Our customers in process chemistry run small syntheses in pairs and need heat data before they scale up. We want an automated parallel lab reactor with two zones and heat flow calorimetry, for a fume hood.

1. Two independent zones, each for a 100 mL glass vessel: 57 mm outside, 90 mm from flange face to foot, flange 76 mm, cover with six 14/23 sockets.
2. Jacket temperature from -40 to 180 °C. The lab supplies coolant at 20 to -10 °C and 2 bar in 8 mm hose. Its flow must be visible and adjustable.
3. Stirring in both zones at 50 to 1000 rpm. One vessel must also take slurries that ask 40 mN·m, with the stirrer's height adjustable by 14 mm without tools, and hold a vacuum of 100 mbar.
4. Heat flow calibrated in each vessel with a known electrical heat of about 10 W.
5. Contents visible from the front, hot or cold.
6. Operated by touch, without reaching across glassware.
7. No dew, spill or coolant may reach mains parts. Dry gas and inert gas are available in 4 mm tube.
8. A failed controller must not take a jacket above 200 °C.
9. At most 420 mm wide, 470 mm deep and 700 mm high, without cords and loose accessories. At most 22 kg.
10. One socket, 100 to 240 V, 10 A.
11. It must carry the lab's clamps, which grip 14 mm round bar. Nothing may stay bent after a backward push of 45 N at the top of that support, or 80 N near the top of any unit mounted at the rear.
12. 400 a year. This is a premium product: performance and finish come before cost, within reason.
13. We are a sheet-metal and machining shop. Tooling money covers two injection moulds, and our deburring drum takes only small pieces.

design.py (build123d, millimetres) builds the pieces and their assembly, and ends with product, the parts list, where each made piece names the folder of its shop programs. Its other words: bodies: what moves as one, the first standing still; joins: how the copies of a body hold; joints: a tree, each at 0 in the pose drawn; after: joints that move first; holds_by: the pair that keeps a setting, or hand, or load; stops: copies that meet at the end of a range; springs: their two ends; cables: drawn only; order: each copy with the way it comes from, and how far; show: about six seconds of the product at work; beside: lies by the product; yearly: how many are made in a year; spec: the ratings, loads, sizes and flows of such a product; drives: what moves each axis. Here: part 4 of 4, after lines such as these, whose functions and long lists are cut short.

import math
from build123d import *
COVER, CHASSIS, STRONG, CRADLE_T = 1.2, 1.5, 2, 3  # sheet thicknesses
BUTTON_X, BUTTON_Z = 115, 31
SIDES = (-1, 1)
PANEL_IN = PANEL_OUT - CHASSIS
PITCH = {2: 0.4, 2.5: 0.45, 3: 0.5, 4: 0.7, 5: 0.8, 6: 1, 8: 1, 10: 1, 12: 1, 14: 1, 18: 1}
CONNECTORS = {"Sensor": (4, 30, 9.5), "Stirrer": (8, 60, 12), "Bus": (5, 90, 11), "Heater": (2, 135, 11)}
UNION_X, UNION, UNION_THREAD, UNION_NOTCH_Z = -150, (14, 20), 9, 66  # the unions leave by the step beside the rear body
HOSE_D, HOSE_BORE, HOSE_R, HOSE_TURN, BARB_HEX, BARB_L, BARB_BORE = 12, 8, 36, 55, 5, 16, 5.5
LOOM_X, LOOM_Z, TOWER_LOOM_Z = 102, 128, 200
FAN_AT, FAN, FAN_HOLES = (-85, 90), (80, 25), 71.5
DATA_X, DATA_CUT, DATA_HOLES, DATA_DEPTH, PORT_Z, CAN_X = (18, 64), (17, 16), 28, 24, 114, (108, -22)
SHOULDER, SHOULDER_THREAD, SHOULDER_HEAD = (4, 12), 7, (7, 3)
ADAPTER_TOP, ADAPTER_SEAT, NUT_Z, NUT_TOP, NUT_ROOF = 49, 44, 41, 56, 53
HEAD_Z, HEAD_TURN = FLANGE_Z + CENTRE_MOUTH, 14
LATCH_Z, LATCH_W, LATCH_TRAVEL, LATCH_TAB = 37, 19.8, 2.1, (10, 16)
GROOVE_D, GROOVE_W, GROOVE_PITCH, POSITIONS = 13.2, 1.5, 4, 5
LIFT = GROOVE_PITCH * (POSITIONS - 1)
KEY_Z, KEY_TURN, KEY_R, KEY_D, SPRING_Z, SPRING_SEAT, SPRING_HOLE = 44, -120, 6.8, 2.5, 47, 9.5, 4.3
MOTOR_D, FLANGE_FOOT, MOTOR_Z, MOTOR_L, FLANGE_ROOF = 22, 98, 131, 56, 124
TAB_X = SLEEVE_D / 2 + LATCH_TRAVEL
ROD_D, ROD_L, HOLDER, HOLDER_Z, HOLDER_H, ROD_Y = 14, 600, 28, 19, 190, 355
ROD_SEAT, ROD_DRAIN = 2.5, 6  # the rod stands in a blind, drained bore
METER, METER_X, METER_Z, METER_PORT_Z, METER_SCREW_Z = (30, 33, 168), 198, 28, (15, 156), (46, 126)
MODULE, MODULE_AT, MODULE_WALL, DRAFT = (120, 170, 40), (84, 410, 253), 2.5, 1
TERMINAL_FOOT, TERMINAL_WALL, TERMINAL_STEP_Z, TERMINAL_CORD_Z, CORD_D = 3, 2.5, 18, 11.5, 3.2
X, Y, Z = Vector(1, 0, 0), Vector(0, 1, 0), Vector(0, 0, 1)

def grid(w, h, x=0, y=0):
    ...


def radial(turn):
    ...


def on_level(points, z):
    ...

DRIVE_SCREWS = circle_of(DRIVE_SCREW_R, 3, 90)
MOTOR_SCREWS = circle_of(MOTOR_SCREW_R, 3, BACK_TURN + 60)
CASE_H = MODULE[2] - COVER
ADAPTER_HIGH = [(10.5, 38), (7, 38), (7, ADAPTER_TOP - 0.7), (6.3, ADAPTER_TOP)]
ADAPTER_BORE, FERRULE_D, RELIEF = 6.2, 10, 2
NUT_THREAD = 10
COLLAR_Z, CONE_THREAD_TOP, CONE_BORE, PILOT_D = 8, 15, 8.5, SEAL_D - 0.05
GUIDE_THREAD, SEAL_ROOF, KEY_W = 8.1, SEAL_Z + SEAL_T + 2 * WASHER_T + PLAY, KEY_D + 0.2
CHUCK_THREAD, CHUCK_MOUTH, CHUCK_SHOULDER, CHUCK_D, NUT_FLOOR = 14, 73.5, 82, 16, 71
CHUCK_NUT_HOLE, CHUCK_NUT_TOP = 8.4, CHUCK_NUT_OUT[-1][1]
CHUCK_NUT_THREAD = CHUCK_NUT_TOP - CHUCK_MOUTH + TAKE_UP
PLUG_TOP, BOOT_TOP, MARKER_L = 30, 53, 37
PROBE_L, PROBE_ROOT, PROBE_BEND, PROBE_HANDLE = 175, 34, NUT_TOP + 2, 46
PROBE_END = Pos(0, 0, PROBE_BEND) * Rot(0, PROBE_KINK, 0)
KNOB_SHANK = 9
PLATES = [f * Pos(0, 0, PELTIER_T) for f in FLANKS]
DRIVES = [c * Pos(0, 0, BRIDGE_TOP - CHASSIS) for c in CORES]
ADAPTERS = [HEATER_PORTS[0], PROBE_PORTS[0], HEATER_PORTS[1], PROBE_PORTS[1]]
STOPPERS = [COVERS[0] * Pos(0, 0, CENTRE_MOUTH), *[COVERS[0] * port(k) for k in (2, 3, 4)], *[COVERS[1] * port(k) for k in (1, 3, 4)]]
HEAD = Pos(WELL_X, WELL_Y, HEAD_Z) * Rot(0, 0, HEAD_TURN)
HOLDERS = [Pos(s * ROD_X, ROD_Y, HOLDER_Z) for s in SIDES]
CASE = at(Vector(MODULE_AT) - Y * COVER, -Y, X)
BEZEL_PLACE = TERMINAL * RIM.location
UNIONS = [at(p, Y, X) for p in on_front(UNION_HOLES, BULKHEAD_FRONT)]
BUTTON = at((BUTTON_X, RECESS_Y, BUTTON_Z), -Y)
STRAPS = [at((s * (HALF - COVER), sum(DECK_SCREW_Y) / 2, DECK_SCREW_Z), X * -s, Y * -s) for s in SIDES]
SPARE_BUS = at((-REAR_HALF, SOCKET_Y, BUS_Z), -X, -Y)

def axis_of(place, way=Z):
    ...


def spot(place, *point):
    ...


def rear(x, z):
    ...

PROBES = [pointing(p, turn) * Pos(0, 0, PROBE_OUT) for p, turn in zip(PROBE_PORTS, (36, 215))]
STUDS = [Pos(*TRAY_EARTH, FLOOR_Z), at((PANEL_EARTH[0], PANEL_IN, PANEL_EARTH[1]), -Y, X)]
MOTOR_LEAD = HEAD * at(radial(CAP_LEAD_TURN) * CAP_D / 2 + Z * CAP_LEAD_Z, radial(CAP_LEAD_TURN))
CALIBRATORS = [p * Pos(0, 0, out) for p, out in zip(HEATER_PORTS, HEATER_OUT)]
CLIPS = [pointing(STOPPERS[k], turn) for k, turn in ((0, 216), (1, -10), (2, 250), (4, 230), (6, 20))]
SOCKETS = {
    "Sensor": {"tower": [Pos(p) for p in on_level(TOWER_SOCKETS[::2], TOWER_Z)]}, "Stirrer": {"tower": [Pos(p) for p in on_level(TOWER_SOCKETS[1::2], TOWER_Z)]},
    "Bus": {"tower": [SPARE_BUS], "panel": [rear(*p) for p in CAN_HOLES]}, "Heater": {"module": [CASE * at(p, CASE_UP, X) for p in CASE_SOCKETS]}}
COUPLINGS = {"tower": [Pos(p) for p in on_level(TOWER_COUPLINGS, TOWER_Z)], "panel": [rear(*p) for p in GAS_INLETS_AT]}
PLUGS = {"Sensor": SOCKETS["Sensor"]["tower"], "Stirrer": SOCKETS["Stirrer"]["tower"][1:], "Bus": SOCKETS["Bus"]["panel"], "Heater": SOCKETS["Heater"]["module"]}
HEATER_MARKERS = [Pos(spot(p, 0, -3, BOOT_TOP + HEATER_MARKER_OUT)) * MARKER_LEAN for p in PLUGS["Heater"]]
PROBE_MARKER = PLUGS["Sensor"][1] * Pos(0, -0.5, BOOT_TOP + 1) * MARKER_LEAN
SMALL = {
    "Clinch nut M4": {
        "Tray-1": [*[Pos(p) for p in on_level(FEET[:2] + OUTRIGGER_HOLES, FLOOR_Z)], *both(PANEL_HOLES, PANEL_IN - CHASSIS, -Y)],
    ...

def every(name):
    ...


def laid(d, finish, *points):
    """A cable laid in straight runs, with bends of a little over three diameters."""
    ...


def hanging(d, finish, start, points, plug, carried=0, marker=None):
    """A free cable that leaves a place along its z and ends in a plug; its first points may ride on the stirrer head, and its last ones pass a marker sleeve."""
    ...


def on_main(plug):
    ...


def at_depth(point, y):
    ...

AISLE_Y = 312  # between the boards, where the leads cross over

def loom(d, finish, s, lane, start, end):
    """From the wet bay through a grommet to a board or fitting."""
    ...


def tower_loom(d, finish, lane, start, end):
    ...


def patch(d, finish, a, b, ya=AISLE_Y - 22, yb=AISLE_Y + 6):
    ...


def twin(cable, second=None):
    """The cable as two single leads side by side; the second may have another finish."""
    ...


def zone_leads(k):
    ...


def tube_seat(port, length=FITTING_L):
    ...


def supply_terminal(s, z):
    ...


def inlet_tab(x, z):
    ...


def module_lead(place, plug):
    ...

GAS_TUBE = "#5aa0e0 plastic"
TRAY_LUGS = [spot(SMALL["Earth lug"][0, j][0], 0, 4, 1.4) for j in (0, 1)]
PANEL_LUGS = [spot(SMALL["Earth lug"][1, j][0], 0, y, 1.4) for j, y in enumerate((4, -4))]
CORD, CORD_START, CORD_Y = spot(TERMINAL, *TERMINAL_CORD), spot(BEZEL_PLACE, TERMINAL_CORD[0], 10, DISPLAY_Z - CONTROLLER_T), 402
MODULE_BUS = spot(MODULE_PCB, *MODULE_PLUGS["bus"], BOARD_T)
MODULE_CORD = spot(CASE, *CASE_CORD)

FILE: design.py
# Supply rails
#   Mains, 100 to 240 V, 10 A: inlet (switch and fuse in the live core, filter) to the supply; earth from the inlet to the rear panel's stud, on to the tray's, and to the supply.
#   24 V, 42 A, from the supply: 18.7 A to each zone board (fuse 25 A) and 2.5 A to the main board (fuse 3 A), 40 A at most. Only the power button lies in
#   the supply's enable loop; it cuts every drive, heater and Peltier module.
#   While both zones heat, the main board caps their joint power, so that a 100 V socket gives no more than 10 A.
#   24 V guarded, on each zone board, for its heaters and Peltier modules alone: a relay whose coil runs through that zone's thermal cut-out, its coolant thermostat
#   and a switch of the zone's processor. The processor reads this rail, raises the alarm and keeps the relay open until it is acknowledged; stirrers, sensors and screen run on.
#   12 V (gate driver), 5 V (Hall sensors, backlight, USB) and 3.3 V are made on the boards.
# Loads and inputs
#   Each zone board, through the loom grommet of its side: four cartridges (4 x 4.2 A) or two Peltier modules (2 x 5 A), cut-out and thermostat (17 mA),
#   the magnet drive (three phases and Hall sensors) and the backlight (40 mA); through the tower grommet: the overhead stirrer's socket.
#   Each stirrer's phases are limited to 2.4 A; at full torque and speed both together take 1.8 A from the rail.
#   Main board: two jacket and two contents Pt100 (four wires), the power button, the fan (0.1 A), USB, Ethernet,
#   CAN to the zone boards, and CAN with 24 V to the touchscreen, module and spare socket.
#   Each kind of lead on it has a plug of its own series or pole count: Pt100 ZH 4, zone CAN PH 4, CAN with 24 V XH 4, USB XH 5.
#   Module board: two calibration heaters (0.42 A each) by the blue cables.
# At 180 C a jacket loses about 300 W through its idle Peltier modules and its faces, 350 W with coolant at -10 C; its heaters give 400 W.
# The lines of 4 mm, light blue or of white PTFE, are gas tubes, in two circuits that never meet
#   Inert gas: lower rear coupling, manifold, and for each reactor a check valve, a needle valve and its coupling on the tower.
#   Dry gas: upper rear coupling, manifold, and through an orifice each (1 L/min at 0.5 bar) and a PTFE tube into the foot of each well. It leaves the well by its spout, passes
#   between the panes, and holds the sealed cold bay a little above the room; it leaves by the three drains in the floor.
CABLES = [
    hanging(3.5, "#5577d8 plastic", CALIBRATORS[0], [(-54, 108, 445), (-24, 130, 497), (9, 170, 538), (39, 215, 560), (66, 255, 558), (83, 290, 532), (78, 338, 495)], PLUGS["Heater"][0], marker=HEATER_MARKERS[0]),
    hanging(3.5, "#5577d8 plastic", CALIBRATORS[1], [(72, 25, 414), (64, 59, 477), (72, 114, 529), (86, 170, 548), (108, 215, 539), (124, 240, 507), (123, 240, 462), (82, 225, 432),
                                                     (42, 215, 456), (36, 225, 507), (56, 259, 537), (77, 299, 534), (100, 342, 505)], PLUGS["Heater"][1], marker=HEATER_MARKERS[1]),
    hanging(4, "#8b8f9b plastic", MOTOR_LEAD * Pos(0, 0, -2),
            [(54, 72, 467), (48, 78, 430), (46, 96, 382), (40, 112, 349), (49, 130, 328), (78, 150, 315), (106, 172, 329), (112, 190, 354), (95, 205, 368), (72, 218, 348)], PLUGS["Stirrer"][0], 2),
    hanging(2, "black plastic", PROBES[1] * PROBE_END * Pos(0, 0, PROBE_HANDLE),
            [(35, 85, 384), (43, 70, 396), (76, 38, 397), (106, 36, 392), (119, 72, 358), (110, 110, 328), (84, 130, 306), (50, 160, 326), (48, 180, 349), (68, 196, 360)], PLUGS["Sensor"][1], marker=PROBE_MARKER),
    hanging(2, "black plastic", PROBES[0] * PROBE_END * Pos(0, 0, PROBE_HANDLE), [(-24, 93, 375), (-35, 115, 350), (-37, 135, 311), (-36, 150, 278), (-28, 160, 243), (-46, 165, 217), (-75, 160, 230), (-91, 160, 259),
                                                                                  (-75, 170, 291), (-61, 180, 272), (-61, 185, 236), (-84, 185, 219), (-102, 185, 245), (-97, 190, 292), (-93, 199, 328), (-87, 214, 332)], PLUGS["Sensor"][0]),
    *zone_leads(0), *zone_leads(1),
    tower_loom(3, "grey plastic", 5, spot(SPARE_BUS, 0, 0, -13), on_main("spare")),
    *twin(loom(1.3, "black plastic", 1, 12, [spot(BUTTON, 0, 0, -28), (BUTTON_X, 112, BUTTON_Z), (BUTTON_X - 10, 136, LOOM_Z - 16)], on_main("button"))),
    laid(CORD_D, "black plastic", CORD_START, (CORD.X, CORD_START.Y + 4, CORD.Z), CORD + Y * 9, (CORD.X, 14, 2), (CAN_X[1], CORD_Y, 2), (CAN_X[1], CORD_Y, PORT_Z), spot(PLUGS["Bus"][1], 0, 0, PLUG_TOP)),
    *[patch(4, GAS_TUBE, spot(inlet, 0, 0, -18), tube_seat(port), AISLE_Y - 2, AISLE_Y - 2) for inlet, port in zip(COUPLINGS["panel"], every("Purge fitting"))],
    patch(2.8, "brown plastic", supply_terminal(1, 14), inlet_tab(7, 10), AISLE_Y - 12, AISLE_Y),
    patch(2.8, "blue plastic", supply_terminal(1, 2), inlet_tab(-7, 0), AISLE_Y - 12, AISLE_Y),
    laid(2.8, "#9acd32 plastic", inlet_tab(0, -16), at_depth(inlet_tab(0, -16), AISLE_Y + 2), at_depth(PANEL_LUGS[0] + Z * 22, AISLE_Y + 2), PANEL_LUGS[0] + Z * 22, PANEL_LUGS[0]),
    laid(2.8, "#9acd32 plastic", PANEL_LUGS[1], PANEL_LUGS[1] - Z * 18, at_depth(TRAY_LUGS[0], AISLE_Y), TRAY_LUGS[0]),
    laid(2.8, "#9acd32 plastic", TRAY_LUGS[1], at_depth(TRAY_LUGS[1], AISLE_Y - 4), at_depth(supply_terminal(1, -14), AISLE_Y - 10), supply_terminal(1, -14)),
    *twin(patch(3.4, "red plastic", supply_terminal(-1, -6), on_main("supply"), AISLE_Y - 12), "black plastic"),
    *twin(patch(1.3, "black plastic", supply_terminal(-1, -18), on_main("inhibit"), AISLE_Y - 14)),
    *twin(patch(1.3, "red plastic", Vector(FAN_AT[0] - 28, PANEL_IN - FAN[1], FAN_AT[1] + 37), on_main("fan"), AISLE_Y + 6), "black plastic"),
    patch(3.5, "black plastic", spot(rear(DATA_X[0], PORT_Z), 0, 0, -DATA_DEPTH), on_main("usb"), AISLE_Y + 4, AISLE_Y + 4),
    patch(4, "grey plastic", spot(rear(DATA_X[1], PORT_Z), 0, 0, -DATA_DEPTH), on_main("ethernet"), AISLE_Y, AISLE_Y),
    *[patch(3, "grey plastic", spot(place, 0, 0, -13), on_main(plug), AISLE_Y + 10, AISLE_Y + 10) for place, plug in zip(SOCKETS["Bus"]["panel"], ("module", "terminal"))],
    laid(CORD_D, "grey plastic", spot(PLUGS["Bus"][0], 0, 0, PLUG_TOP), (CAN_X[0], CORD_Y, PORT_Z), (MODULE_CORD.X + 6, 400, PORT_Z + 22), (MODULE_CORD.X, MODULE_CORD.Y, PORT_Z + 36), (MODULE_CORD.X, MODULE_CORD.Y, MODULE_BUS.Z), MODULE_BUS),
    *[module_lead(place, f"heater {k + 1}") for k, place in enumerate(SOCKETS["Heater"]["module"])],
]
CABLES += [core for sheath in CABLES[:2] for core in twin({**sheath, "d": 1.1})]  # the two cores inside each blue cable


# ================================================================ pieces
def made(name, material, finish, **more):
    return {name: {"folder": name.lower().replace(" ", "_"), "material": material, "finish": finish, **more}}


def bought(name, sold_as, material, finish, grams, **more):
    return {name: {"bought": sold_as, "material": material, "finish": finish, "grams": grams, **more}}


def thread(male, d, start, end, pitch=None):
    start, end = [[0, 0, p] if isinstance(p, (int, float)) else list(p) for p in (start, end)]
    return {"male": male, "d": d, "pitch": pitch or PITCH[d], "from": start, "to": end}


def tapped_holes(d, points, way, depth):
    return [thread(False, d, p, Vector(p) + way * depth) for p in points]


STAINLESS, ALUMINIUM, PPS, BRASS = "stainless steel 304", "aluminium 6061-T6", "PPS-GF40", "brass C360"
WHITE, GREY, BEIGE, STEEL = "#f1f0f2 paint", "#a9acab paint", "#ddd3c2 plastic", "stainless steel"
FLAT_MOTOR = "flat brushless motor 43 x 21, 24 V 30 W, 55 mN m, two ball bearings, three Hall sensors"
STIRRER_MOTOR = "brushless motor 22 x 56, 24 V 40 W, 59 mN m, two ball bearings, three Hall sensors"
METER_UNIT = "variable-area flowmeter 1 to 10 L/min with needle valve"
KEYED = {kind: f"{poles} poles, 3 A, two keys {angle} degrees apart" for kind, (poles, angle, _) in CONNECTORS.items()}
HOSE = "coolant hose 8 x 12, 15 bar"

# What touches a jacket is PPS, good for 220 C; so is the cone in the reactor's neck, which no solvent attacks.
# The polyamide washers lie on the dry side of the shaft seal.
PIECES = {
    **made("Tray", STAINLESS, GREY), **made("Outrigger", STAINLESS, GREY), **made("Bulkhead", STAINLESS, STEEL), **made("Shell", STAINLESS, WHITE), **made("Deck strap", STAINLESS, WHITE),
    **made("Deck", STAINLESS, GREY), **made("Plinth", STAINLESS, GREY), **made("Tower wall", STAINLESS, WHITE), **made("Tower cap", STAINLESS, WHITE),
    **made("Side cover", STAINLESS, WHITE), **made("Rear panel", STAINLESS, STEEL), **made("Rear lid", STAINLESS, GREY), **made("Hood", STAINLESS, GREY),
    **made("Hood sill", STAINLESS, GREY), **made("Front seal", "rubber EPDM", "#a9acab rubber"), **made("Side seal", "rubber EPDM", "black rubber"),  # self-adhesive sponge, drawn unsqueezed
    **made("Cover angle", STAINLESS, STEEL), **made("Shell foot", STAINLESS, WHITE), **made("Window bezel", "aluminium 5052-H32", "#0c0c10 paint"),
    **made("Core bridge", STAINLESS, STEEL), **made("Flowmeter bracket", STAINLESS, "#8f8b8e paint"), **made("Module bracket", "aluminium 5052-H32", "anodised aluminium"),
    **made("Jacket block", ALUMINIUM, "anodised aluminium"), **made("Core plate", PPS, "#0c0c10 plastic"), **made("Core post", PPS, "#0c0c10 plastic"),
    **made("Cold plate", "copper", "copper"), **made("Cold plate lid", "copper", "copper"), **made("Screw sleeve", "PPSU", BEIGE),
    **made("Foam collar", "silicone", "#c9693c rubber"), **made("Foam pad", "silicone", "#c9693c rubber"), **made("Ring gasket", "silicone", "#c9693c rubber"),  # silicone sponge for 200 C, drawn unsqueezed
    **made("Window frame", PPS, "#0c0c10 plastic"), **made("Window gasket", "silicone", "black rubber"), **made("Well ring", "PTFE", "#38363f plastic"),
    **made("Yoke", "free-cutting steel 11SMnPb30", "zinc steel"), **made("Coolant manifold", BRASS, "nickel"), **made("Purge manifold", BRASS, "nickel"),
    **made("Zone board", "FR4", "green"), **made("Main board", "FR4", "green"), **made("Module board", "FR4", "green"), **made("Backlight board", "FR4", "white"),
    **made("Left rod holder", ALUMINIUM, "#85858c aluminium"), **made("Right rod holder", ALUMINIUM, "#85858c aluminium"), **made("Support rod", "stainless steel 316", STEEL),
    **made("Terminal base", "PA6-GF30", "#eeebee plastic"), **made("Terminal frame", ALUMINIUM, "anodised aluminium"), **made("Terminal cover", "PC", "#d9dcd8 plastic"),
    **made("Module case", "ABS", "#f1f1f0 plastic"), **made("Module back", STAINLESS, WHITE),
    **made("Probe adapter", "PTFE", "white plastic", threads=[thread(True, 14, ADAPTER_TOP, ADAPTER_HIGH[0][1] + RELIEF)]),
    **made("Adapter nut", "PTFE", "white plastic", threads=[thread(False, 14, NUT_Z, NUT_Z + NUT_THREAD)]),
    **made("Stirrer cone", PPS, BEIGE, threads=[thread(True, 18, CONE_THREAD_TOP, COLLAR_Z + RELIEF)]),
    **made("Stirrer guide", "PPSU", BEIGE, threads=[thread(False, 18, COLLAR_Z, COLLAR_Z + GUIDE_THREAD)]),
    **made("Stirrer sleeve", "PPSU", "#e6dfd2 plastic"), **made("Height latch", STAINLESS, STEEL), **made("Latch spring", STAINLESS, STEEL),
    **made("Motor flange", ALUMINIUM, "anodised aluminium"), **made("Motor cap", ALUMINIUM, "#17151f aluminium"), **made("Coupling", STAINLESS, STEEL),
    **made("Chuck", "PTFE", "#232329 plastic", threads=[thread(True, CHUCK_THREAD, CHUCK_MOUTH, CHUCK_SHOULDER - RELIEF)]), **made("Collet", "PTFE", "#232329 plastic", flexible=True),
    **made("Chuck nut", ALUMINIUM, "#8a5a14 aluminium", threads=[thread(False, CHUCK_THREAD, CHUCK_NUT_TOP, CHUCK_NUT_TOP - CHUCK_NUT_THREAD)]),
    **made("Stirrer shaft", "stainless steel 316", STEEL), **made("Impeller hub", "stainless steel 316", STEEL), **made("Impeller blade", "stainless steel 316", STEEL),

    **bought("Foot", "instrument foot 20 x 12 with M4 stud", "rubber", "#d5d3da plastic", 6, threads=[thread(True, 4, 0, 6)]),
    **bought("Rear foot", "instrument foot 20 x 8 with M4 stud", "rubber", "#d5d3da plastic", 4, threads=[thread(True, 4, 0, 6)]),
    **bought("Power button", "latching push-button switch 16 mm, 24 V 2 A", STAINLESS, STEEL, 18, threads=[thread(True, 16, 0, -18, 1)]),
    **bought("Earth lug", "ring terminal M4", "copper", "tin", 0.3), **bought("Toothed washer", "toothed lock washer DIN 6798 A M4", "stainless spring steel 301", STEEL, 0.1),
    **bought("Cord grip", "strain relief bush 8 for a cord of 3.2", "rubber", "black rubber", 1), **bought("Motor grommet", "strain relief grommet 6 for a cable of 4", "rubber FKM", "black rubber", 0.3),
    **bought("Bracket grommet", "grommet 15 x 12 for 3 mm sheet", "rubber", "black rubber", 1),
    **bought("Loom grommet", "grommet 22 x 19", "rubber", "black rubber", 1),
    **bought("Power supply", "enclosed power supply 100-240 V AC to 24 V 42 A 1000 W, with fan, enable input, covered terminals and mounting ears", "aluminium 5052-H32", "aluminium", 850),
    **bought("Fan", "fan 80 x 25, 24 V 2 W", "PBT-GF30 V0", "black plastic", 80, threads=tapped_holes(4, on_level(grid(FAN_HOLES, FAN_HOLES), 0), Z, 10)),
    **bought("Mains inlet", "IEC C14 inlet 250 V 10 A with switch, fuse and filter", "PA6-GF30 V0", "black plastic", 70),
    **bought("USB socket", "USB panel socket", "PBT-GF30", "black plastic", 10), **bought("Ethernet socket", "RJ45 panel socket", "PBT-GF30", "black plastic", 12),
    **bought("Gallery plug", "blanking plug M8x1 with seal", BRASS, "nickel", 4, threads=[thread(True, 8, 0, -6)]),
    **bought("Purge fitting", "push-in fitting M5 for 4 mm tube", BRASS, "nickel", 4, threads=[thread(True, 5, 0, -4)]),
    **bought("Purge orifice", "push-in fitting M5 for 4 mm tube, with a 0.3 mm orifice", BRASS, "nickel", 4, threads=[thread(True, 5, 0, -4)]),
    **bought("Well fitting", "compression fitting M5 for 4 mm PTFE tube, long body, with seal, for 200 C", "stainless steel 316", STEEL, 7, threads=[thread(True, 5, 0, -4)]),
    **bought("Check valve", "push-in check valve M5 to 4 mm tube, FKM seat, opens at 50 mbar", "stainless steel 316", STEEL, 6, threads=[thread(True, 5, 0, -4)]),
    **bought("Gas valve", "panel needle valve M10x0.75 for 4 mm tube, shut to 2 L/min", BRASS, "nickel", 28, threads=[thread(True, 10, -CHASSIS, 8, 0.75)]),
    **bought("Coolant union", "bulkhead elbow union M10x0.75 with two barbs for 8 mm hose", BRASS, "brass", 34, threads=[thread(True, 10, 0, UNION_THREAD, 0.75)]),
    **bought("Link hose", HOSE, "rubber EPDM", "black rubber", 9, tube=HOSE_D), **bought("Manifold spacer", "polyamide shoulder spacer 10 x 4.3 x 6, spigot 5.9 x 2", "PA6", "white plastic", 0.4),
    **bought("Hose barb", "hose barb M10x1 for 8 mm hose, with seal", BRASS, "brass", 11, threads=[thread(True, 10, 0, -7)]),
    **bought("Feed hose", HOSE, "rubber EPDM", "#2f5fae rubber", 18, tube=HOSE_D), **bought("Return hose", HOSE, "rubber EPDM", "#b03a30 rubber", 13, tube=HOSE_D),
    **bought("Loop hose", HOSE, "rubber EPDM", "#2f5fae rubber", 14, tube=HOSE_D), **bought("Hose clamp", "ear clamp 12", STAINLESS, STEEL, 2),
    **bought("Cartridge heater", "cartridge heater 6.5 x 50, 24 V 100 W, PTFE leads AWG 20", STAINLESS, STEEL, 9), **bought("Jacket sensor", "Pt100 sensor 4 x 30, four wires", STAINLESS, STEEL, 3),
    **bought("Thermal cut-out", "bimetal thermal cut-out 6.5 x 25, opens at 190 C within 3 K, 24 V 1 A", STAINLESS, STEEL, 4),
    **bought("Coolant thermostat", "bimetal thermostat with M4 stud, opens at 60 C, 24 V 2 A", ALUMINIUM, "aluminium", 5, threads=[thread(True, 4, 0, -6)]),
    **bought("Light spacer", "ceramic spacer 6 x 3.2 x 22", "ceramic", "white plastic", 1.2), **bought("Deck seal", "silicone sponge cord ring 76 x 4", "silicone", "black rubber", 2),
    **bought("Well wiper", "silicone sponge cord ring 56 x 2.5", "silicone", "black rubber", 0.5),
    **bought("Ring screw, thread lock", "shoulder screw 4 x 12, M3", STAINLESS, STEEL, 2.3, threads=[thread(True, 3, -SHOULDER[1], -SHOULDER[1] - SHOULDER_THREAD)]),
    **bought("Lid seal", "self-adhesive EPDM sponge strip 12 x 5", "rubber EPDM", "#a9acab rubber", 3), **bought("Deck strip", "self-adhesive EPDM sponge strip 12 x 6", "rubber EPDM", "black rubber", 4),
    **bought("Corner plug", "self-adhesive EPDM sponge strip 10 x 10, cut to 10", "rubber EPDM", "#a9acab rubber", 0.2),
    **bought("Peltier module", "Peltier module 50 x 50 x 4, 24 V 5 A, for 200 C, with graphite foils", "ceramic", "#f4f2ea plastic", 45),
    **bought("Disc springs", "disc spring stack DIN 2093 8 x 4.2 x 0.4, four nested pairs, 420 N", "stainless spring steel 301", STEEL, 0.9),

    **bought("Window pane", "borosilicate glass 25 x 47 x 3", "glass", "#4a9cf0 glass", 8),
    **bought("Magnet drive stator", FLAT_MOTOR, "steel", "#6d7075 steel", 42, threads=tapped_holes(3, on_level(DRIVE_SCREWS, 0), -Z, 5.5)),
    **bought("Magnet drive rotor", FLAT_MOTOR, "steel", "zinc steel", 33), **bought("Magnet", "SmCo disc magnet 20 x 10", "magnet", "nickel", 26),
    **bought("Stir bar", "PTFE cross stir bar magnet 38 x 15", "PTFE", "white plastic", 14),
    **bought("Vessel", "borosilicate reactor vessel 100 mL, 57 x 90, flat flange", "glass", "clear", 115), **bought("Vessel cover", "borosilicate reactor cover, six ports 14/23", "glass", "clear", 135),
    **bought("Chain clamp", "chain clamp DN 50 for glass flanges, with laminate pads and tension screw", "stainless steel 316", STEEL, 130),
    **bought("Stopper", "glass stopper 14/23", "glass", "clear", 10),
    **bought("Yellow clip", "joint clip 14", "acetal (POM)", "#e8cf1c plastic", 2, flexible=True), **bought("Turquoise clip", "joint clip 14", "acetal (POM)", "#6fcfcf plastic", 2, flexible=True),
    **bought("Ferrule", "PTFE ferrule for 6 mm", "PTFE", "white plastic", 1),
    **bought("Calibration heater", "immersion heater 6 x 260, 24 V 10 W, heated only in the last 25 mm, alloy C-22 sheath", "stainless steel 316", STEEL, 32),
    **bought("Temperature probe", "Pt100 probe 3.2 x 175 with a 6 mm sleeve, class B, bendable", "stainless steel 316", STEEL, 15),
    **bought("Shaft seal", "shaft seal 8 x 16 x 5, PTFE and FKM", "rubber FKM", "brown rubber", 1),
    **bought("Stirrer motor stator", STIRRER_MOTOR, "steel", "#17151f paint", 88, threads=tapped_holes(2, on_level(MOTOR_SCREWS, MOTOR_Z), Z, 4)),
    **bought("Stirrer motor rotor", STIRRER_MOTOR, "steel", STEEL, 36),
    **bought("Knob", "knurled knob screw M6x9", "PA6-GF30", "black plastic", 7, threads=[thread(True, 6, 0, KNOB_SHANK)]),
    # The user's own hoses join the flowmeter to the tap and to the lower union; they are left off
    **bought("Flowmeter body", METER_UNIT, "acrylic", "clear", 170, threads=tapped_holes(4, [(0, 0, z) for z in METER_SCREW_Z], -Y, 10)),
    **bought("Flowmeter cap", METER_UNIT, "acetal (POM)", "#45454c plastic", 2), **bought("Flowmeter float", METER_UNIT, "stainless steel 316", STEEL, 5),
    **bought("Flowmeter barb", METER_UNIT, BRASS, "brass", 14), **bought("Flowmeter valve", METER_UNIT, BRASS, "brass", 28), **bought("Flowmeter knob", METER_UNIT, "ABS", "black plastic", 5),
    **bought("Flowmeter knob cap", METER_UNIT, ALUMINIUM, "aluminium", 0.2),
    **bought("Light pipe", "press-fit light pipe 4 x 26 with crush ribs", "PC", "#a6dc6e plastic", 0.3),
    **bought("Touch display", "7 inch touch display with CAN controller, 24 V 4 W", "glass", "#c4d6ec plastic", 260),
    **{name: piece for kind, keyed in KEYED.items() for name, piece in {
        **bought(f"{kind} socket", f"push-pull panel socket M10x0.75 with dust cap, {keyed}", BRASS, "chrome", 11, threads=[thread(True, 10, 0, -10, 0.75)]),
        **bought(f"{kind} plug", f"push-pull plug, {keyed}", BRASS, "chrome", 13)}.items()},
    **bought("Purge coupling", "bulkhead quick coupling M10x0.75 for 4 mm tube", BRASS, "nickel", 14, threads=[thread(True, 10, 0, -10, 0.75)]),
    **bought("Sensor boot", f"push-pull plug, {KEYED['Sensor']}", "TPU", "black rubber", 1), **bought("Heater boot", f"push-pull plug, {KEYED['Heater']}", "TPU", "black rubber", 1),
    **bought("Heater lead tag", "cable marker sleeve 3.6 x 37", "PVC", "#b4b6b4 plastic", 0.3), **bought("Probe lead tag", "cable marker sleeve 2.1 x 37", "PVC", "white plastic", 0.3),
    **bought("Probe guard", "heat-shrink boot 6 to 2, with adhesive", "rubber FKM", "black rubber", 0.6),
    **bought("Bus terminator", "CAN terminating plug 120 ohm", "ABS", "#777a8c plastic", 10),
    **bought("Flange O-ring", "FEP-encapsulated silicone O-ring 56.82 x 2.62", "silicone", "#b5542e rubber", 1.5),
    **bought("Gland O-ring", "FFKM O-ring 13.5 x 1.5", "rubber FKM", "black rubber", 0.2),
    **bought("Upper cone O-ring", "FFKM O-ring 11.5 x 1.5", "rubber FKM", "black rubber", 0.1), **bought("Lower cone O-ring", "FFKM O-ring 10.5 x 1.5", "rubber FKM", "black rubber", 0.1),
    "Guide O-ring": {"bought": "ORING 21.89x2.62", "material": "rubber FKM", "finish": "#3e9488 rubber"},  # here only a grip for the fingers
    "Seal washer": {"bought": "NYLON M8", "finish": "white plastic"}, "Terminal foot": {"bought": "FOOT 10x3", "finish": "#d5d3da rubber"},
    # Self-clinching parts are the hardened kinds that are made for stainless sheet up to 88 HRB
    **{name: {"bought": size, "material": "stainless steel 420", "finish": STEEL} for name, size in (
        ("Earth stud", "STUD M4x12"), ("Clinch nut M4", "CLINCH M4"), ("Clinch nut M3", "CLINCH M3"), ("Standoff", "STANDOFF M3x10"), ("Shell post", "STANDOFF M4x22"))},
    **{name: {"bought": size, "material": STAINLESS, "finish": STEEL} for name, size in (
        ("Button nut", "ISO4035 M16x1"), ("Socket nut", "ISO4035 M10x0.75"), ("Earth nut", "ISO4032 M4"), ("Light screw", "ISO4762 M3x30"),
        ("Panel screw", "ISO7380 M4x8"), ("Long screw", "ISO7380 M4x10"), ("Board screw", "ISO7380 M3x8"), ("Manifold screw, thread lock", "ISO7380 M4x25"),
        ("Drive screw, thread lock", "ISO4762 M3x6"), ("Core screw, thread lock", "ISO4762 M4x40"), ("Plate screw", "ISO4762 M4x35"), ("Frame screw", "ISO4762 M3x12"), ("Yoke screw, thread lock", "ISO4026 M3x5"),
        ("Motor screw, thread lock", "ISO4762 M2x10"), ("Coupling screw, thread lock", "ISO4026 M3x3"), ("Chuck screw, thread lock", "ISO4026 M3x10"), ("Flange screw, nylon patch", "ISO7380 M3x8"),
        ("Key screw, nylon patch", "ISO4026 M2.5x6"), ("Terminal screw", "ISO4762 M3x10"), ("Case screw", "TAPPING 2.9x9.5"))},
}


# ================================================================ order of assembly
def named(name, *numbers):
    return [f"{name}-{n}" for n in numbers]


def share(name, k, count):
    """The k-th lot of so many copies."""
    return named(name, *range(k * count + 1, (k + 1) * count + 1))


def small(name, key):
    keys = list(SMALL[name])
    first = sum(len(SMALL[name][k]) for k in keys[:keys.index(key)])
    return named(name, *range(first + 1, first + len(SMALL[name][key]) + 1))


def put(copies, way=None, travel=30):
    copies = [copies] if isinstance(copies, str) else copies
    return {"put": copies} if way is None else {"put": copies, "from": [round(v, 5) for v in way], "travel": travel}


def along_own(copies, places, travel=30, sign=1):
    """Steps for copies that each come along their own z."""
    ways = {}
    for copy, place in zip(copies, places):
        ways.setdefault(tuple(round(v * sign, 5) + 0 for v in axis_of(place)), []).append(copy)
    return [put(some, way, travel) for way, some in ways.items()]


def fit(name, key, travel=12):
    return along_own(small(name, key), SMALL[name][key], travel)


def group(name, first, *steps):
    return {"group": name, "steps": [put(first), *steps]}


def in_place(copies, how):
    return {"put": copies, "in_place": how}


def earth_steps(k, key):
    return [put(f"Earth stud-{k + 1}", -axis_of(STUDS[k]), 15), *fit("Toothed washer", key, 15), *[step for j in (0, 1) for name in ("Earth lug", "Earth nut") for step in fit(name, (k, j), 15)]]


def core_steps(k):
    n, pair = k + 1, (2 * k + 1, 2 * k + 2)
    return [
        group(f"drive {n}", f"Core bridge-{n}", *fit("Clinch nut M4", f"Core bridge-{n}"), put([f"Magnet drive stator-{n}", f"Magnet drive rotor-{n}"], -Z), *fit("Drive screw, thread lock", k),
              put(f"Yoke-{n}", Z, 20), *fit("Yoke screw, thread lock", k), put(named("Magnet", *pair), Z, 10)),
        *[group(f"window {j}", f"Window frame-{j}", put(f"Window pane-{j}", Y * -s, 12), put(f"Window gasket-{j}", Y * -s, 12)) for j, s in zip(pair, SIDES)],
        group(f"core {n}", f"Jacket block-{n}", put([*share("Cartridge heater", k, 4), f"Jacket sensor-{n}", f"Thermal cut-out-{n}"], -Z, 55),  # in heat-conducting paste; the core plate keeps them in
              *[put(copy, X * s, 20) for j, s in zip(pair, SIDES) for copy in (f"Peltier module-{j}", f"Foam collar-{j}", f"@cold plate {j}")],
              *fit("Screw sleeve", k, 20), *fit("Disc springs", k), *fit("Plate screw", k, 40), *fit("Hose barb", k), put(f"Coolant thermostat-{n}", -Z, 10), *fit("Well fitting", k),
              *[put(f"@window {j}", Y * s, 30) for j, s in zip(pair, SIDES)], *fit("Frame screw", k, 25),
              *fit("Light spacer", k), put(f"Backlight board-{n}", Y, 10), *fit("Light screw", k, 35),
              put(f"Core plate-{n}", -Z, 15), put(share("Core post", k, 4), -Z), put(f"@drive {n}", -Z), *fit("Core screw, thread lock", k, 45)),
    ]


def head_way(turn):
    return radial(HEAD_TURN + turn)


FERRULES = share("Ferrule", 0, 4)
INSERTS = ["Calibration heater-1", "Temperature probe-1", "Calibration heater-2", "Temperature probe-2"]
CLIPPED = list(zip(["Yellow clip-1", *named("Turquoise clip", 1, 2, 3, 4)], named("Stopper", 1, 2, 3, 5, 7), named("Vessel cover", 1, 1, 1, 2, 2)))
HOSES = [*named("Feed hose", 1, 2), *named("Return hose", 1, 2), *named("Loop hose", 1, 2)]
# The hose on each barb, in the order of the barbs
HOSE_ENDS = ["Loop hose-1", "Feed hose-1", "Return hose-1", "Loop hose-1", "Loop hose-2", "Return hose-2", "Feed hose-2", "Loop hose-2", "Feed hose-1", "Feed hose-2", "Return hose-1", "Return hose-2",
             "Link hose-1", "Link hose-2"]
CLAMPED = [*HOSE_ENDS, "Link hose-1", "Link hose-2"]
# The socket that each plug is in
MATED = {f"{kind} plug-{j + 1}": f"{kind} socket-{every(f'{kind} socket').index(place) + 1}" for kind, places in PLUGS.items() for j, place in enumerate(places)}
METER_COPIES = ["Flowmeter body-1", "Flowmeter cap-1", "Flowmeter float-1", *named("Flowmeter barb", 1, 2), "Flowmeter valve-1", "Flowmeter knob-1", "Flowmeter knob cap-1"]

ORDER = [
    *[group(f"cold plate {j + 1}", f"Cold plate-{j + 1}", put(f"Cold plate lid-{j + 1}", axis_of(p), 10)) for j, p in enumerate(PLATES)],
    group("shell", "Shell-1", *along_own(named("Deck strap", 1, 2), STRAPS), *fit("Clinch nut M4", "Deck strap-1"), *fit("Clinch nut M4", "Deck strap-2"),
          put("Shell foot-1", X), put("Shell foot-2", -X), put(named("Window bezel", 1, 2), Y, 10), put(named("Window pane", 5, 6), Y, 10), put("Side seal-1", X, 10), put("Side seal-2", -X, 10)),
    *[group(f"angle {n}", f"Cover angle-{n}", *fit("Clinch nut M4", f"Cover angle-{n}")) for n in (1, 2)],
    group("deck", "Deck-1", put("Plinth-1", Z), put(share("Corner plug", 1, 2), -Z, 40)),
    group("tower", "Tower wall-1", put("Tower cap-1", Z, 45), *fit("Clinch nut M4", "Tower cap-1"), *[step for kind in ("Sensor", "Stirrer", "Bus") for step in fit(f"{kind} socket", "tower", 15)],
          *fit("Purge coupling", "tower", 20), *fit("Socket nut", "tower", 18)),
    group("lid", "Rear lid-1", put("Hood-1", Z), put("Hood sill-1", Y, 10)),
    group("impeller", "Stirrer shaft-1", put("Impeller hub-1", -Z, 15), *[put(f"Impeller blade-{k + 1}", head_way(90 * k), 10) for k in range(4)]),
    *core_steps(0), *core_steps(1),
    group("coolant manifold", "Coolant manifold-1", *fit("Hose barb", "manifold"), *fit("Manifold spacer", "manifold")),
    group("bulkhead", "Bulkhead-1", *fit("Clinch nut M4", "Bulkhead-1"), put(small("Standoff", "Bulkhead-1"), -Y, 15), put("@angle 1", Y), put("@angle 2", Y), put(share("Loom grommet", 0, 3), -Y, 10), put("Deck strip-1", -Y, 10),
          put(named("Coolant union", 1, 2), -Y), *fit("Socket nut", "unions", 30), put(named("Link hose", 1, 2), X, 20), put("@coolant manifold", X, 20), *fit("Manifold screw, thread lock", "manifold", 30),
          put("Power supply-1", Y), *fit("Panel screw", "supply"), put(named("Zone board", 1, 2), Y), *fit("Board screw", "zones")),
    group("purge manifold", "Purge manifold-1", *[step for name in ("Gallery plug", "Purge fitting", "Purge orifice", "Check valve") for step in fit(name, "purge")]),
    group("rear panel", "Rear panel-1", *fit("Clinch nut M4", "Rear panel-1"), *fit("Clinch nut M3", "Rear panel-1"), put(small("Standoff", "Rear panel-1"), Y, 15), *earth_steps(1, "panel"),
          *fit("Bus socket", "panel", 15), *fit("Purge coupling", "panel", 20), *fit("Socket nut", "panel", 18), put(named("Gas valve", 1, 2), -Y), *fit("Socket nut", "valves", 25),
          put(["Mains inlet-1", "USB socket-1", "Ethernet socket-1"], Y, 40), *fit("Board screw", "sockets"),
          put("@purge manifold", -Y), *fit("Panel screw", "purge"), put("Fan-1", -Y), *fit("Long screw", "fan"), put("Main board-1", -Y), *fit("Board screw", "main")),
    group("module back", "Module back-1", *fit("Clinch nut M4", "Module back-1"), put(small("Standoff", "Module back-1"), Y, 15), put("Module board-1", -Y), *fit("Board screw", "module")),
    group("module", "Module case-1", put(share("Light pipe", 0, 3), -Y), *fit("Heater socket", "module", 15), *fit("Socket nut", "module", 15), put("Cord grip-1", -Z, 10), put("@module back", Y), *fit("Case screw", "back")),
    group("terminal", "Terminal base-1", put(share("Terminal foot", 0, 4), -Z, 5), put("Cord grip-2", Y, 10), put("Terminal frame-1", Z), *fit("Terminal screw", "frame", 50),
          put("Touch display-1", axis_of(BEZEL_PLACE)), put("Terminal cover-1", axis_of(BEZEL_PLACE))),
    group("chuck nut", "Chuck nut-1", put("Collet-1", Z, 15)),
    group("stirrer drive", ["Stirrer motor stator-1", "Stirrer motor rotor-1"], put("Motor cap-1", Z), put("Motor grommet-1", axis_of(MOTOR_LEAD), 8), put("Motor flange-1", -Z), *fit("Motor screw, thread lock", "motor", 40),
          put("Coupling-1", -Z, 30), *fit("Coupling screw, thread lock", "stirrer"), put("Chuck-1", -Z, 15), *fit("Chuck screw, thread lock", "stirrer"), put("@chuck nut", -Z, 20)),
    group("stirrer cone", "Stirrer cone-1", put("Gland O-ring-1", Z, 8), put("Upper cone O-ring-1", -Z, 22), put("Lower cone O-ring-1", -Z, 22)),
    group("stirrer guide", "Stirrer guide-1", put("Guide O-ring-1", Z, 40), put("Seal washer-2", -Z, 25), put("Seal washer-1", -Z, 25), put("Shaft seal-1", -Z, 25), put("@stirrer cone", -Z, 20)),
    group("stirrer", "Stirrer sleeve-1", put("Latch spring-1", head_way(0), 10), put("Height latch-1", head_way(0), 35),
          {**put("@stirrer guide", -Z, 35), "aside": {"Height latch-1": [round(v, 3) for v in head_way(0) * -LATCH_TRAVEL]}}, *fit("Key screw, nylon patch", "sleeve"), put("@stirrer drive", Z, 45), *fit("Flange screw, nylon patch", "stirrer")),
    group("right cover", "Vessel cover-2", put("@stirrer", Z), put("@impeller", -Z, 200)),
    group("reactor 1", "Vessel-1", put("Stir bar-1", Z, 100), put("Flange O-ring-1", Z, 10), put("Vessel cover-1", Z, 10), in_place(["Chain clamp-1"], "opened")),
    group("reactor 2", "Vessel-2", put("Flange O-ring-2", Z, 10), put("@right cover", Z, 100), in_place(["Chain clamp-2"], "opened")),
    *[group(f"well ring {n}", f"Well ring-{n}", put(f"Deck seal-{n}", -Z, 15), put(f"Well wiper-{n}", Z, 15)) for n in (1, 2)],

    put("Tray-1"), *fit("Clinch nut M4", "Tray-1"), put(small("Shell post", "Tray-1"), -Z, 25), *earth_steps(0, "tray"), put(small("Foot", "tray"), -Z, 10),
    put(named("Outrigger", 1, 2), -Z, 15), *fit("Panel screw", "outriggers"), put(small("Rear foot", "outriggers"), -Z, 10),
    put(share("Corner plug", 0, 2), Y, 10), put("Front seal-1", -Y, 10), put("Power button-1", -Y, 35), put("Button nut-1", Y), put("@bulkhead", Z), *fit("Panel screw", "bulkhead"),
    put("@core 1", Z, 60), put("@core 2", Z, 60), *fit("Panel screw", "cores"), put(named("Foam pad", 1, 2), Z, 15),
    in_place(HOSES, "threaded"), in_place(share("Hose clamp", 0, len(CLAMPED)), "threaded"),  # the clamps ride in on the hoses and are closed now
    put("@shell", Z, 170), *fit("Panel screw", "shell feet"), *fit("Panel screw", "shell"), put("@deck", Z, 70), *fit("Panel screw", "deck"),
    put(named("Ring gasket", 1, 2), Z, 15), put("@well ring 1", Z, 20), put("@well ring 2", Z, 20), *fit("Ring screw, thread lock", "rings", 25),
    put("@tower", Z, 60), *fit("Panel screw", "tower"), put("Lid seal-1", Y, 10),
    put("@rear panel", Y, 60), *fit("Panel screw", "panel"),  # the rear bay is wired now, through its open sides and top
    put(named("Side cover", 1, 2), Y, 120), *fit("Toothed washer", "sides"), *fit("Panel screw", "sides"),
    put(share("Corner plug", 2, 2), Z, 15), put("@lid", Y, 125), *fit("Toothed washer", "lid"), *fit("Panel screw", "lid"),
    put("Left rod holder-1", -X), put("Right rod holder-1", X), *fit("Long screw", "holders", 30), put(named("Support rod", 1, 2), Z, 200), *fit("Knob", "rods"),
    put("Flowmeter bracket-1", X, 45), *fit("Panel screw", "bracket"), put(METER_COPIES, -Y, 40), *fit("Long screw", "meter"),
    put("Module bracket-1", Y), *fit("Panel screw", "cradle"), put("Bracket grommet-1", Z, 10), put("@module", Z, 170), *fit("Panel screw", "module"), put("@terminal", -Y),
    put("@reactor 1", Z, 100), put("@reactor 2", Z, 100), *along_own(share("Stopper", 0, 7), STOPPERS, 28),
    *[put(clip, axis_of(place, X), 15) for (clip, _, _), place in zip(CLIPPED, CLIPS)],
    *along_own(share("Probe adapter", 0, 4), ADAPTERS, 28), *along_own(FERRULES, ADAPTERS, 10), *along_own(share("Adapter nut", 0, 4), ADAPTERS, 15), *along_own(INSERTS, ADAPTERS, 210),
    put("Probe guard-1", axis_of(PROBES[1] * PROBE_END), 15), put("Bus terminator-1", -X, 12),
    *[put([f"{kind} plug-{k + 1}", *[f"{kind} boot-{k + 1}"] * (f"{kind} boot" in PIECES)], axis_of(place), 12) for kind, places in PLUGS.items() for k, place in enumerate(places)],
    in_place([*named("Heater lead tag", 1, 2), "Probe lead tag-1"], "threaded"),
]

JOINS = [
    *[[f"Cold plate-{j}", f"Cold plate lid-{j}", "braze"] for j in (1, 2, 3, 4)],
    *[[f"{name}-{n}", sheet, "weld"] for name, sheet in (("Deck strap", "Shell-1"), ("Shell foot", "Shell-1"), ("Cover angle", "Bulkhead-1")) for n in (1, 2)],  # spot welds
    ["Plinth-1", "Deck-1", "weld"], ["Tower cap-1", "Tower wall-1", "weld"], ["Impeller hub-1", "Stirrer shaft-1", "weld"],  # TIG
    ["Hood-1", "Rear lid-1", "weld"], ["Hood sill-1", "Rear lid-1", "weld"], ["Hood sill-1", "Hood-1", "weld"],  # TIG, in tight seams
    *[[blade, "Impeller hub-1", "weld"] for blade in share("Impeller blade", 0, 4)],
    *[[copy, sheet, "press"] for name in ("Clinch nut M4", "Clinch nut M3", "Standoff", "Shell post") for sheet in SMALL[name] for copy in small(name, sheet)],
    ["Earth stud-1", "Tray-1", "press"], ["Earth stud-2", "Rear panel-1", "press"],
    *[[f"Window pane-{j}", f"Window frame-{j}", "glue"] for j in (1, 2, 3, 4)],  # bedded in silicone
    *[[f"Window bezel-{n}", other, "glue"] for n in (1, 2) for other in ("Shell-1", f"Window pane-{n + 4}")], ["Probe guard-1", "Temperature probe-2", "glue"],
    *[[f"Magnet-{j + 1}", f"Yoke-{j // 2 + 1}", "glue"] for j in range(4)], ["Stir bar-1", "Magnet-1", "magnet"],  # the bar is drawn to both magnets through the floors, and touches neither
    *[[f"Hose barb-{j + 1}", hose, "press"] for j, hose in enumerate(HOSE_ENDS)], *[[f"Coolant union-{n}", f"Link hose-{n}", "press"] for n in (1, 2)],
    *[[f"Hose clamp-{j + 1}", hose, "crimp"] for j, hose in enumerate(CLAMPED)],
    *[[f"Vessel-{n}", f"Jacket block-{n}", "rests"] for n in (1, 2)],
    *[[f"Chain clamp-{k + 1}", f"{glass}-{k + 1}", "clamp"] for k in (0, 1) for glass in ("Vessel", "Vessel cover")],
    *[[f"Stopper-{j}", f"Vessel cover-{1 + (j > 4)}", "press"] for j in range(1, 8)], *[[f"Probe adapter-{j}", f"Vessel cover-{1 + (j > 2)}", "press"] for j in (1, 2, 3, 4)],
    ["Stirrer cone-1", "Vessel cover-2", "rests"], *[[ring, other, "press"] for ring in ("Upper cone O-ring-1", "Lower cone O-ring-1") for other in ("Stirrer cone-1", "Vessel cover-2")],
    *[[clip, cover, "clamp"] for clip, _, cover in CLIPPED], ["Collet-1", "Stirrer shaft-1", "clamp"], ["Motor cap-1", "Stirrer motor stator-1", "glue"],
    *[[ferrule, insert, "crimp"] for ferrule, insert in zip(FERRULES, INSERTS)],  # squeezed by the nut, and free again when it is slackened
    *[[plug, socket, "press"] for plug, socket in MATED.items()], ["Bus terminator-1", "Bus socket-1", "press"],  # they latch, and a pull on the sleeve frees them
    *[[pipe, "Module case-1", "press"] for pipe in share("Light pipe", 0, 3)],
    *[[foot, "Terminal base-1", "glue"] for foot in share("Terminal foot", 0, 4)], *[[copy, "Terminal frame-1", "glue"] for copy in ("Terminal cover-1", "Touch display-1")],  # self-adhesive
    ["Lid seal-1", "Tower cap-1", "glue"], ["Front seal-1", "Tray-1", "glue"], ["Deck strip-1", "Bulkhead-1", "glue"], *[[seal, "Shell-1", "glue"] for seal in share("Side seal", 0, 2)],
    *[[plug, sheet, "glue"] for k, sheet in enumerate(("Tray-1", "Deck-1", "Bulkhead-1")) for plug in share("Corner plug", k, 2)],
]

RPM = 6  # degrees a second
STIRRERS = [("left stirrer", 1), ("right stirrer", 2)]

product = {
    "name": "Automated two-zone parallel lab reactor with heat flow calorimetry",
    "yearly": 400,
    "pieces": PIECES,
    "bodies": {
        "frame": ["Tray-1"],
        # The stir bar only follows the magnets, and slips at about 10 mN m; it is listed with them
        **{name: [f"Magnet drive rotor-{n}", f"Yoke-{n}", f"Yoke screw, thread lock-{n}", *share("Magnet", n - 1, 2), *["Stir bar-1"] * (n == 1)] for name, n in STIRRERS},
        "head": ["Stirrer sleeve-1", "Motor flange-1", "Stirrer motor stator-1", "Motor cap-1", *small("Motor screw, thread lock", "motor"), "Motor grommet-1", "Flange screw, nylon patch-1", "Key screw, nylon patch-1", "Latch spring-1"],
        "latch": ["Height latch-1"],
        "overhead stirrer": ["Stirrer motor rotor-1", "Coupling-1", "Coupling screw, thread lock-1", "Chuck screw, thread lock-1", "Chuck-1", "Collet-1", "Chuck nut-1", "Stirrer shaft-1", "Impeller hub-1", *share("Impeller blade", 0, 4)],
    },
    "joins": JOINS,
    "joints": [
        *[{"name": name, "type": "hinge", "on": "frame", "moves": name, "at": list(DRIVES[n - 1].position), "axis": [0, 0, 1]} for name, n in STIRRERS],
        {"name": "blade height", "type": "slide", "on": "frame", "moves": "head", "at": list(spot(HEAD, 0, 0, KEY_Z)), "axis": [0, 0, 1], "range": [0, LIFT],
         "after": {"release": LATCH_TRAVEL}, "holds_by": ["Height latch-1", "Stirrer guide-1"]},
        {"name": "release", "type": "slide", "on": "head", "moves": "latch", "at": list(spot(HEAD, 0, 0, LATCH_Z)), "axis": list(-head_way(0)), "range": [0, LATCH_TRAVEL]},
        {"name": "overhead stirrer", "type": "hinge", "on": "head", "moves": "overhead stirrer", "at": list(spot(HEAD, 0, 0, MOTOR_Z)), "axis": [0, 0, 1]},
    ],
    "stops": [
        {"joint": "blade height", "at": 0, "between": ["Stirrer sleeve-1", "Stirrer guide-1"]}, {"joint": "blade height", "at": LIFT, "between": ["Key screw, nylon patch-1", "Stirrer guide-1"]},
        {"joint": "release", "at": 0, "between": ["Height latch-1", "Stirrer guide-1"]}, {"joint": "release", "at": LATCH_TRAVEL, "between": ["Height latch-1", "Stirrer sleeve-1"]},
    ],
    "springs": [{"copy": "Latch spring-1", "from": ["head", list(spot(HEAD, SPRING_SEAT, 0, SPRING_Z))], "to": ["latch", list(spot(HEAD, TAB_X, 0, SPRING_Z))]}],
    "drives": [
        *[{"joint": name, "by": [f"Magnet drive stator-{n}", f"Magnet drive rotor-{n}"], "rated": 0.05, "peak": 0.1, "speed": 1000 * RPM, "brake": False} for name, n in STIRRERS],
        {"joint": "overhead stirrer", "by": ["Stirrer motor stator-1", "Stirrer motor rotor-1"], "rated": 0.059, "peak": 0.075, "speed": 1200 * RPM, "brake": False},
    ],
    "cables": CABLES,
    "order": ORDER,
    "beside": ["Terminal base-1"],
    "show": [
        {"light": True, "seconds": 0.5}, {"move": {"release": LATCH_TRAVEL}, "seconds": 0.3}, {"move": {"blade height": LIFT}, "seconds": 0.8}, {"move": {"blade height": GROOVE_PITCH}, "seconds": 0.7},
        {"move": {"release": 0}, "seconds": 0.3}, {"move": {"left stirrer": 1440, "right stirrer": 1440, "overhead stirrer": 1440}, "seconds": 4, "steady": True},
    ],
    "spec": {
        "grams": 18400, "volts": 230, "watts": 980, "hot": dict.fromkeys([*share("Cartridge heater", 0, 8), *share("Calibration heater", 0, 2)], 190),
        "loads": [{"on": "Module case-1", "newtons": 80, "way": [0, 1, 0], "at": list(spot(CASE, 0, MODULE[1] / 2 - 5, CASE_H))},  # a hand's push near the top of the rear module
                  {"on": "Support rod-2", "newtons": 45, "way": [0, 1, 0], "at": list(spot(HOLDERS[1], 0, 0, ROD_SEAT + ROD_L - 5))}, {"in": "Cold plate-1", "bar": 2}],
        "flows": [{"of": "water", "bar": 2, "in": list(spot(UNIONS[0], 0, 0, UNION_THREAD + BARB_L - 2)), "out": list(spot(UNIONS[1], 0, 0, UNION_THREAD + BARB_L - 2)), "bore": 5}],
    },
}
